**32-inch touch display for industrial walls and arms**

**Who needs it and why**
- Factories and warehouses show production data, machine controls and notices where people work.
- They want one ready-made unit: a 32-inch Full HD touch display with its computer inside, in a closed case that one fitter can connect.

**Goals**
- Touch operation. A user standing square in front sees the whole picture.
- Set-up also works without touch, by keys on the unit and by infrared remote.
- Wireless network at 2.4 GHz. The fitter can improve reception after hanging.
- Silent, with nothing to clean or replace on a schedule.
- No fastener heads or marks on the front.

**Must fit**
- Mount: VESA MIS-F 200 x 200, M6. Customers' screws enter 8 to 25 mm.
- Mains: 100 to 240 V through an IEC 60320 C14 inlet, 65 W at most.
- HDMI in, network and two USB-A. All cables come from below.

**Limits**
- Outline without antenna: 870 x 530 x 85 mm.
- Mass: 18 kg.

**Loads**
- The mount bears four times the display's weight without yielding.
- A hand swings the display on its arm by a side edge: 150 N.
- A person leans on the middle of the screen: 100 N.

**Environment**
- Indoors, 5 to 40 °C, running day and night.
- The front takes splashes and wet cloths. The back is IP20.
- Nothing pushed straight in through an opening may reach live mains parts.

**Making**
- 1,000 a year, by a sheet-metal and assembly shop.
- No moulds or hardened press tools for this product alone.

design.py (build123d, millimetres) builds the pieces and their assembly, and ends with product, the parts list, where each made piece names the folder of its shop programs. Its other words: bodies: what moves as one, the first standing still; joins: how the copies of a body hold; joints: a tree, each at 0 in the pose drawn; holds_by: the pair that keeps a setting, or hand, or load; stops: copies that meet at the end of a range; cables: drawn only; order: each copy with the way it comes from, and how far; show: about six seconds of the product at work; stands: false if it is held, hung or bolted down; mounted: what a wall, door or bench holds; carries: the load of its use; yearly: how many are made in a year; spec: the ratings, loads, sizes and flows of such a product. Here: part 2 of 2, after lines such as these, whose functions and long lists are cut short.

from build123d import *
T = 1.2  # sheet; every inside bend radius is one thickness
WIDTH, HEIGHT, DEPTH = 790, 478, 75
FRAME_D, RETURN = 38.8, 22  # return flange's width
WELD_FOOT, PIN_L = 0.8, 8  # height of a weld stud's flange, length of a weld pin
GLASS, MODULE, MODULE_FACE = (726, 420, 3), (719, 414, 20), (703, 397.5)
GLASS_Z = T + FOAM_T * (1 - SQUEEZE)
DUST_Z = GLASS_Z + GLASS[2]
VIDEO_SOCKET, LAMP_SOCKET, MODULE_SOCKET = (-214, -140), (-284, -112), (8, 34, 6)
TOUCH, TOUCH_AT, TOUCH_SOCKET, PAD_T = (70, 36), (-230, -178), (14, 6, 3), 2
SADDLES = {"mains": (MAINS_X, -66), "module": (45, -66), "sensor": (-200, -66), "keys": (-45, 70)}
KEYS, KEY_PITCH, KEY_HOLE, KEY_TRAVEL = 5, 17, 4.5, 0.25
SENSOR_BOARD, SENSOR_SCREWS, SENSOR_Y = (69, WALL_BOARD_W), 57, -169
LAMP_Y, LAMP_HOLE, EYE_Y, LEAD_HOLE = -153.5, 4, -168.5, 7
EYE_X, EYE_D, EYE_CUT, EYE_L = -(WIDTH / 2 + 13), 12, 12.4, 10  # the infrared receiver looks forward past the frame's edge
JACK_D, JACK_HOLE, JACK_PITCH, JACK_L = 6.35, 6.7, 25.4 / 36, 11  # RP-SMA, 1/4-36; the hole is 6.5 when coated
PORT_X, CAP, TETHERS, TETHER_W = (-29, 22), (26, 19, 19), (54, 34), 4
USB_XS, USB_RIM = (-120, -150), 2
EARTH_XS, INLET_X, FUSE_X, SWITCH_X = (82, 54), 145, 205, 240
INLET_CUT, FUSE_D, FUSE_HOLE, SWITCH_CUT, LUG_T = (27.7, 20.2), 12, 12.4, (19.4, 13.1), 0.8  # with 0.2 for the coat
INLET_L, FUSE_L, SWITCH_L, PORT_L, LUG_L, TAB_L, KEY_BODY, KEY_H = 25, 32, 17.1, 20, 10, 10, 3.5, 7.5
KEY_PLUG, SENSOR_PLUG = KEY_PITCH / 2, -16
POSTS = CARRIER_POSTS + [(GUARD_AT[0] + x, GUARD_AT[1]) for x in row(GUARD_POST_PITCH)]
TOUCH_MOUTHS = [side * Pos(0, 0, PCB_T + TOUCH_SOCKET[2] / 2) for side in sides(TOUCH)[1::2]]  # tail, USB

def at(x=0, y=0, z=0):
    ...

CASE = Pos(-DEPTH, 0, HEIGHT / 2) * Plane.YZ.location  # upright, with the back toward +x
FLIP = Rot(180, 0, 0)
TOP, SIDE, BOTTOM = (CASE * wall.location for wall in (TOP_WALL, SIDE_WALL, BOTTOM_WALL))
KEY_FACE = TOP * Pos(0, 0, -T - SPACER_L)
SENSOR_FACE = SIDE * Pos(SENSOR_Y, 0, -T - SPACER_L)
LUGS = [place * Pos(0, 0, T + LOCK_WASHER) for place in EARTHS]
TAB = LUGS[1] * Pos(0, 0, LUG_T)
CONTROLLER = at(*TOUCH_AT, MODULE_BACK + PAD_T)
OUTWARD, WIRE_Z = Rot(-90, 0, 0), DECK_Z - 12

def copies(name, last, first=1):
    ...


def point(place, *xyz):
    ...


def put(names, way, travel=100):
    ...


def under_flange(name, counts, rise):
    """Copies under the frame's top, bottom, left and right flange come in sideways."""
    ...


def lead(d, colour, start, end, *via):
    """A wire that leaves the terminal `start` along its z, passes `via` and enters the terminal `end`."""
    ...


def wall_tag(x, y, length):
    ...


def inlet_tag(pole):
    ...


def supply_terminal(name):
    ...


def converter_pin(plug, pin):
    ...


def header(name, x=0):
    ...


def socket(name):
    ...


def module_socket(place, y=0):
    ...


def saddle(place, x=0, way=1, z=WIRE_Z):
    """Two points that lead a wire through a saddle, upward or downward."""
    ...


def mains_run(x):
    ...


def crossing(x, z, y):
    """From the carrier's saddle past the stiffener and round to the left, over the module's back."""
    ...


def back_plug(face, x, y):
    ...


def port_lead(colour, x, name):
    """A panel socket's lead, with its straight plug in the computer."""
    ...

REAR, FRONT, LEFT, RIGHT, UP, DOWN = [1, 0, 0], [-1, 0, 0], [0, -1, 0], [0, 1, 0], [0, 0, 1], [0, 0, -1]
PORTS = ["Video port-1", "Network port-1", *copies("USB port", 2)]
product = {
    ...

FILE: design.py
    "stops": [
        *[{"joint": "fold", "at": angle, "between": ["Antenna rod-1", "Antenna knuckle-1"]} for angle in (0, 90)],
        *[{"joint": f"press {i}", "at": KEY_TRAVEL, "between": [f"Key stem-{i}", f"Key switch-{i}"]} for i in range(1, KEYS + 1)],
    ],
    # Leads are as long as drawn; tags take insulated receptacles
    "cables": [
        # Mains stays in the cover: live through fuse and switch, neutral, earth to a stud of its own; a second stud earths the supply
        lead(2.2, "brown", inlet_tag("L"), wall_tag(FUSE_X - 3, 0, FUSE_L), (178, -173, 61)),

        lead(2.2, "brown", wall_tag(FUSE_X + 3, 0, FUSE_L), wall_tag(SWITCH_X - 3, 0, SWITCH_L), (224, -175, 59)),
        lead(2.2, "brown", wall_tag(SWITCH_X + 3, 0, SWITCH_L), supply_terminal("L"), (216, -168, 51), *mains_run(5)),
        lead(2.2, "blue", inlet_tag("N"), supply_terminal("N"), *mains_run(0)),
        lead(2.2, "green", inlet_tag("PE"), LUGS[0] * Pos(LUG_L, 0, LUG_T), (118, -179, 52)),
        lead(2.2, "green", LUGS[1] * Pos(LUG_L, 0, LUG_T), supply_terminal("PE"), (110, -168, 54), *mains_run(-5)),
        # 24 V to the converter board, 12 V to the computer
        lead(1.8, "red", supply_terminal("+"), converter_pin("J1", 1), (134, -58, 48), (108, -38, 44), (90, 18, 35)),
        lead(1.8, "black", supply_terminal("-"), converter_pin("J1", 2), (132, -52, 46), (111, -36, 44), (94, 19, 35)),
        lead(1.8, "yellow", converter_pin("J3", 1), header("power", 2), (16, 32, 36), (-38, 42, 39)),
        lead(1.8, "black", converter_pin("J3", 2), header("power", -2), (18, 36, 35), (-41, 46, 38)),
        # Keys, sensor, antenna coax, ports
        *[lead(1.2, colour, back_plug(KEY_FACE, KEY_PLUG, y), header("keys", y), (y - 12, 150, 53), (y - 40, 110, 52),
               *saddle(SADDLES["keys"], y, -1), (y - 64, 54, 42)) for colour, y in (("red", 2), ("black", 0), ("white", -2))],
        *[lead(1.2, colour, back_plug(SENSOR_FACE, SENSOR_PLUG + x, 0), header("sensor", x), (-300, x - 175, 55), (-212 - x, -118, 52),
               *saddle(SADDLES["sensor"], -x), (x - 184, -22, 42)) for colour, x in (("red", 3), ("white", 1), ("black", -1), ("grey", -3))],
        lead(1.4, "black", SIDE * Pos(0, 0, -T - JACK_L) * FLIP, header("radio"), (-250, 12, 52), (-190, 24, 41)),
        lead(2, "black", at(EYE_X, EYE_Y, FRAME_D + EYE_L), SENSOR_FACE * Pos(EYE_Y - SENSOR_Y, 0)),
        port_lead("black", PORT_X[0], "video"),
        port_lead("blue", PORT_X[1], "network"),
        *[port_lead("grey", x, f"usb {i}") for i, x in enumerate(USB_XS, 1)],
        # Four plugged leads cross to the frame, running sideways: they reach with the cover on its back below the frame, 200 to the left
        # Backlight, with the wires that switch and dim it
        *[lead(1.8, colour, converter_pin("J2", pin), module_socket(LAMP_SOCKET, -x), (x + 44, 16, 35), (x + 45, -25, 40),
               *crossing(x, WIRE_Z, -120 - x), (-200, -112 - x, 34)) for colour, pin, x in (("red", 1, 3), ("black", 2, 6))],
        *[lead(1.2, colour, header("dimmer", x + 4), module_socket(LAMP_SOCKET, -x), (-36, 24 + x, 40), (x + 20, -16, 42),
               *crossing(x, WIRE_Z - 2, -120 - x), (-200, -112 - x, 34)) for colour, x in (("white", -5), ("grey", -3))],
        lead(4, "black", socket("panel"), module_socket(VIDEO_SOCKET), (6, -14, 51), (33, -32, 52), *crossing(-5, WIRE_Z + 2, -134)),
        lead(3, "black", socket("touch"), CONTROLLER * TOUCH_MOUTHS[1] * OUTWARD, (0, 8, 48), (38, -24, 46), *crossing(0, WIRE_Z + 2, -150)),
        lead(1, "orange", at(TOUCH_AT[0], 1 - GLASS[1] / 2, DUST_Z), CONTROLLER * TOUCH_MOUTHS[0] * OUTWARD, (TOUCH_AT[0], -209, 28)),
        # The frame's earth lead plugs onto the cover's blade
        lead(2.2, "green", LUGS[2] * Pos(LUG_L, 0, LUG_T), TAB * Pos(-LUG_L, 0, TAB_L), (-178, -214, 28), (-160, -192, 36), (20, -184, 41)),
    ],
    "order": [
        {"put": ["Front frame-1"]},
        # The frame is folded bare; then its studs and pins are welded on through the notches of the return flanges
        put(copies("Frame stud", 8), REAR),
        put(copies("Block pin", 8), REAR),
        # Its nuts and earth stud are pressed in over a horn anvil under the flange; all such parts go in before coating
        *under_flange("Frame nut", (5, 5, 4, 4), -5),
        put(["Earth stud-3"], DOWN),
        *[put([f"Earth {name}-3"], UP, 20) for name in ("washer", "lug", "nut")],
        *under_flange("Setting block", (2, 2, 2, 2), PIN_L + 1),
        put(["Front seal-1"], REAR),
        put(["Touch glass-1"], REAR),
        put(copies("Long dust strip", 2), REAR),
        put(copies("Short dust strip", 2), REAR),
        # The brackets go onto the module first, so that the studs guide it down onto the foam
        {"group": "module", "steps": [
            {"put": ["Display module-1"]},
            put(copies("Bracket", 4), REAR),
            put(copies("Module screw", 12), REAR),
            put(["Tape pad-1"], REAR),
            put(["Touch controller-1"], REAR)]},
        put(["@module"], REAR),
        put(copies("Bracket nut", 8), REAR),
        {"group": "carrier", "steps": [
            {"put": ["Carrier-1"]},
            put(copies("Board standoff", 8), REAR),
            put(["Insulating film-1"], FRONT),
            put(["Power supply-1"], FRONT),
            put(copies("Wire saddle", 4), FRONT),
            put(copies("Supply washer", 2), REAR),
            put(copies("Supply screw", 2), REAR),
            put(["Computer-1", "Converter board-1"], FRONT),
            put(copies("Board screw", 8), FRONT)]},
        {"group": "keys", "steps": [{"put": ["Key board-1"]}, *[put([f"Key switch-{i}", f"Key stem-{i}"], UP) for i in range(1, KEYS + 1)]]},
        *[{"group": f"stiffener {i}", "steps": [{"put": [f"Stiffener-{i}"]}, put(copies("Mount nut", 2 * i, 2 * i - 1), FRONT)]} for i in (1, 2)],
        {"group": "cover", "steps": [
            {"put": ["Rear cover-1"]},
            put(copies("Carrier standoff", len(POSTS)), FRONT),
            *[put([f"@stiffener {i}"], FRONT) for i in (1, 2)],
            put(copies("Earth stud", 2), DOWN),
            *[put(copies(f"Earth {name}", 2), UP, 20) for name in ("washer", "lug")],
            put(["Earth tab-1"], UP, 20),
            put(copies("Earth nut", 2), UP, 20),
            put(["Mains guard-1"], FRONT),
            put(["Mains inlet-1", "Fuse holder-1", "Rocker switch-1", *PORTS], DOWN),
            put(["Holder nut-1"], UP, 35),
            put(copies("Wall screw", 2), UP),
            put(copies("Spacer", 2), DOWN, 20),
            put(["@keys"], DOWN, 20),
            put(copies("Board nut", 2), DOWN, 20),
            put(copies("Wall screw", 4, 3), LEFT),
            put(copies("Spacer", 4, 3), RIGHT, 20),
            put(["Sensor board-1"], RIGHT, 20),
            put(copies("Board nut", 4, 3), RIGHT, 20),
            put(["Infrared receiver-1"], FRONT),
            put(["Receiver nut-1"], REAR),
            put(["Lead grommet-1"], LEFT),
            put(["Antenna jack-1"], RIGHT, 20),
            put(["Jack washer-1"], LEFT),
            put(["Jack nut-1"], LEFT),
            put(["@carrier"], FRONT),
            put(copies("Carrier screw", len(POSTS)) + ["Wire saddle-5"], FRONT)]},
        put(["@cover"], REAR),
        put(copies("Cover screw", 18), REAR),
        put(["Video cap-1", "Network cap-1"], DOWN),
        put(["Antenna sleeve-1", "Antenna knuckle-1", "Antenna rod-1"], LEFT),
    ],
    "show": [
        {"move": {"fold": 90}, "seconds": 1.2},
        {"move": {"fold": 0, "swivel": 50}, "seconds": 1.2},
        {"move": {"swivel": 0}, "seconds": 1},
        {"move": {"press 1": KEY_TRAVEL}, "seconds": 0.4},
        {"move": {"press 1": 0}, "seconds": 0.4},
        {"light": True, "seconds": 1.8},
    ],
    "stands": False,
    "mounted": copies("Mount nut", 4),
    "carries": [{"on": ["Front frame-1"], "newtons": 600}],  # four times the weight
    "spec": {"size": [DEPTH, None, HEIGHT], "grams": 15700, "volts": 230, "watts": 55, "ip": 20, "mates": [["Rear cover-1", "VESA 200"]],
             # A hand that swings the display by its edge, and one that leans on the glass
             "loads": [{"on": "Front frame-1", "newtons": 150, "way": REAR, "at": point(CASE, WIDTH / 2 - 2 * T, 0)},
                       {"on": "Touch glass-1", "newtons": 100, "way": REAR, "at": point(CASE, 0, 0, GLASS_Z)}]},
}
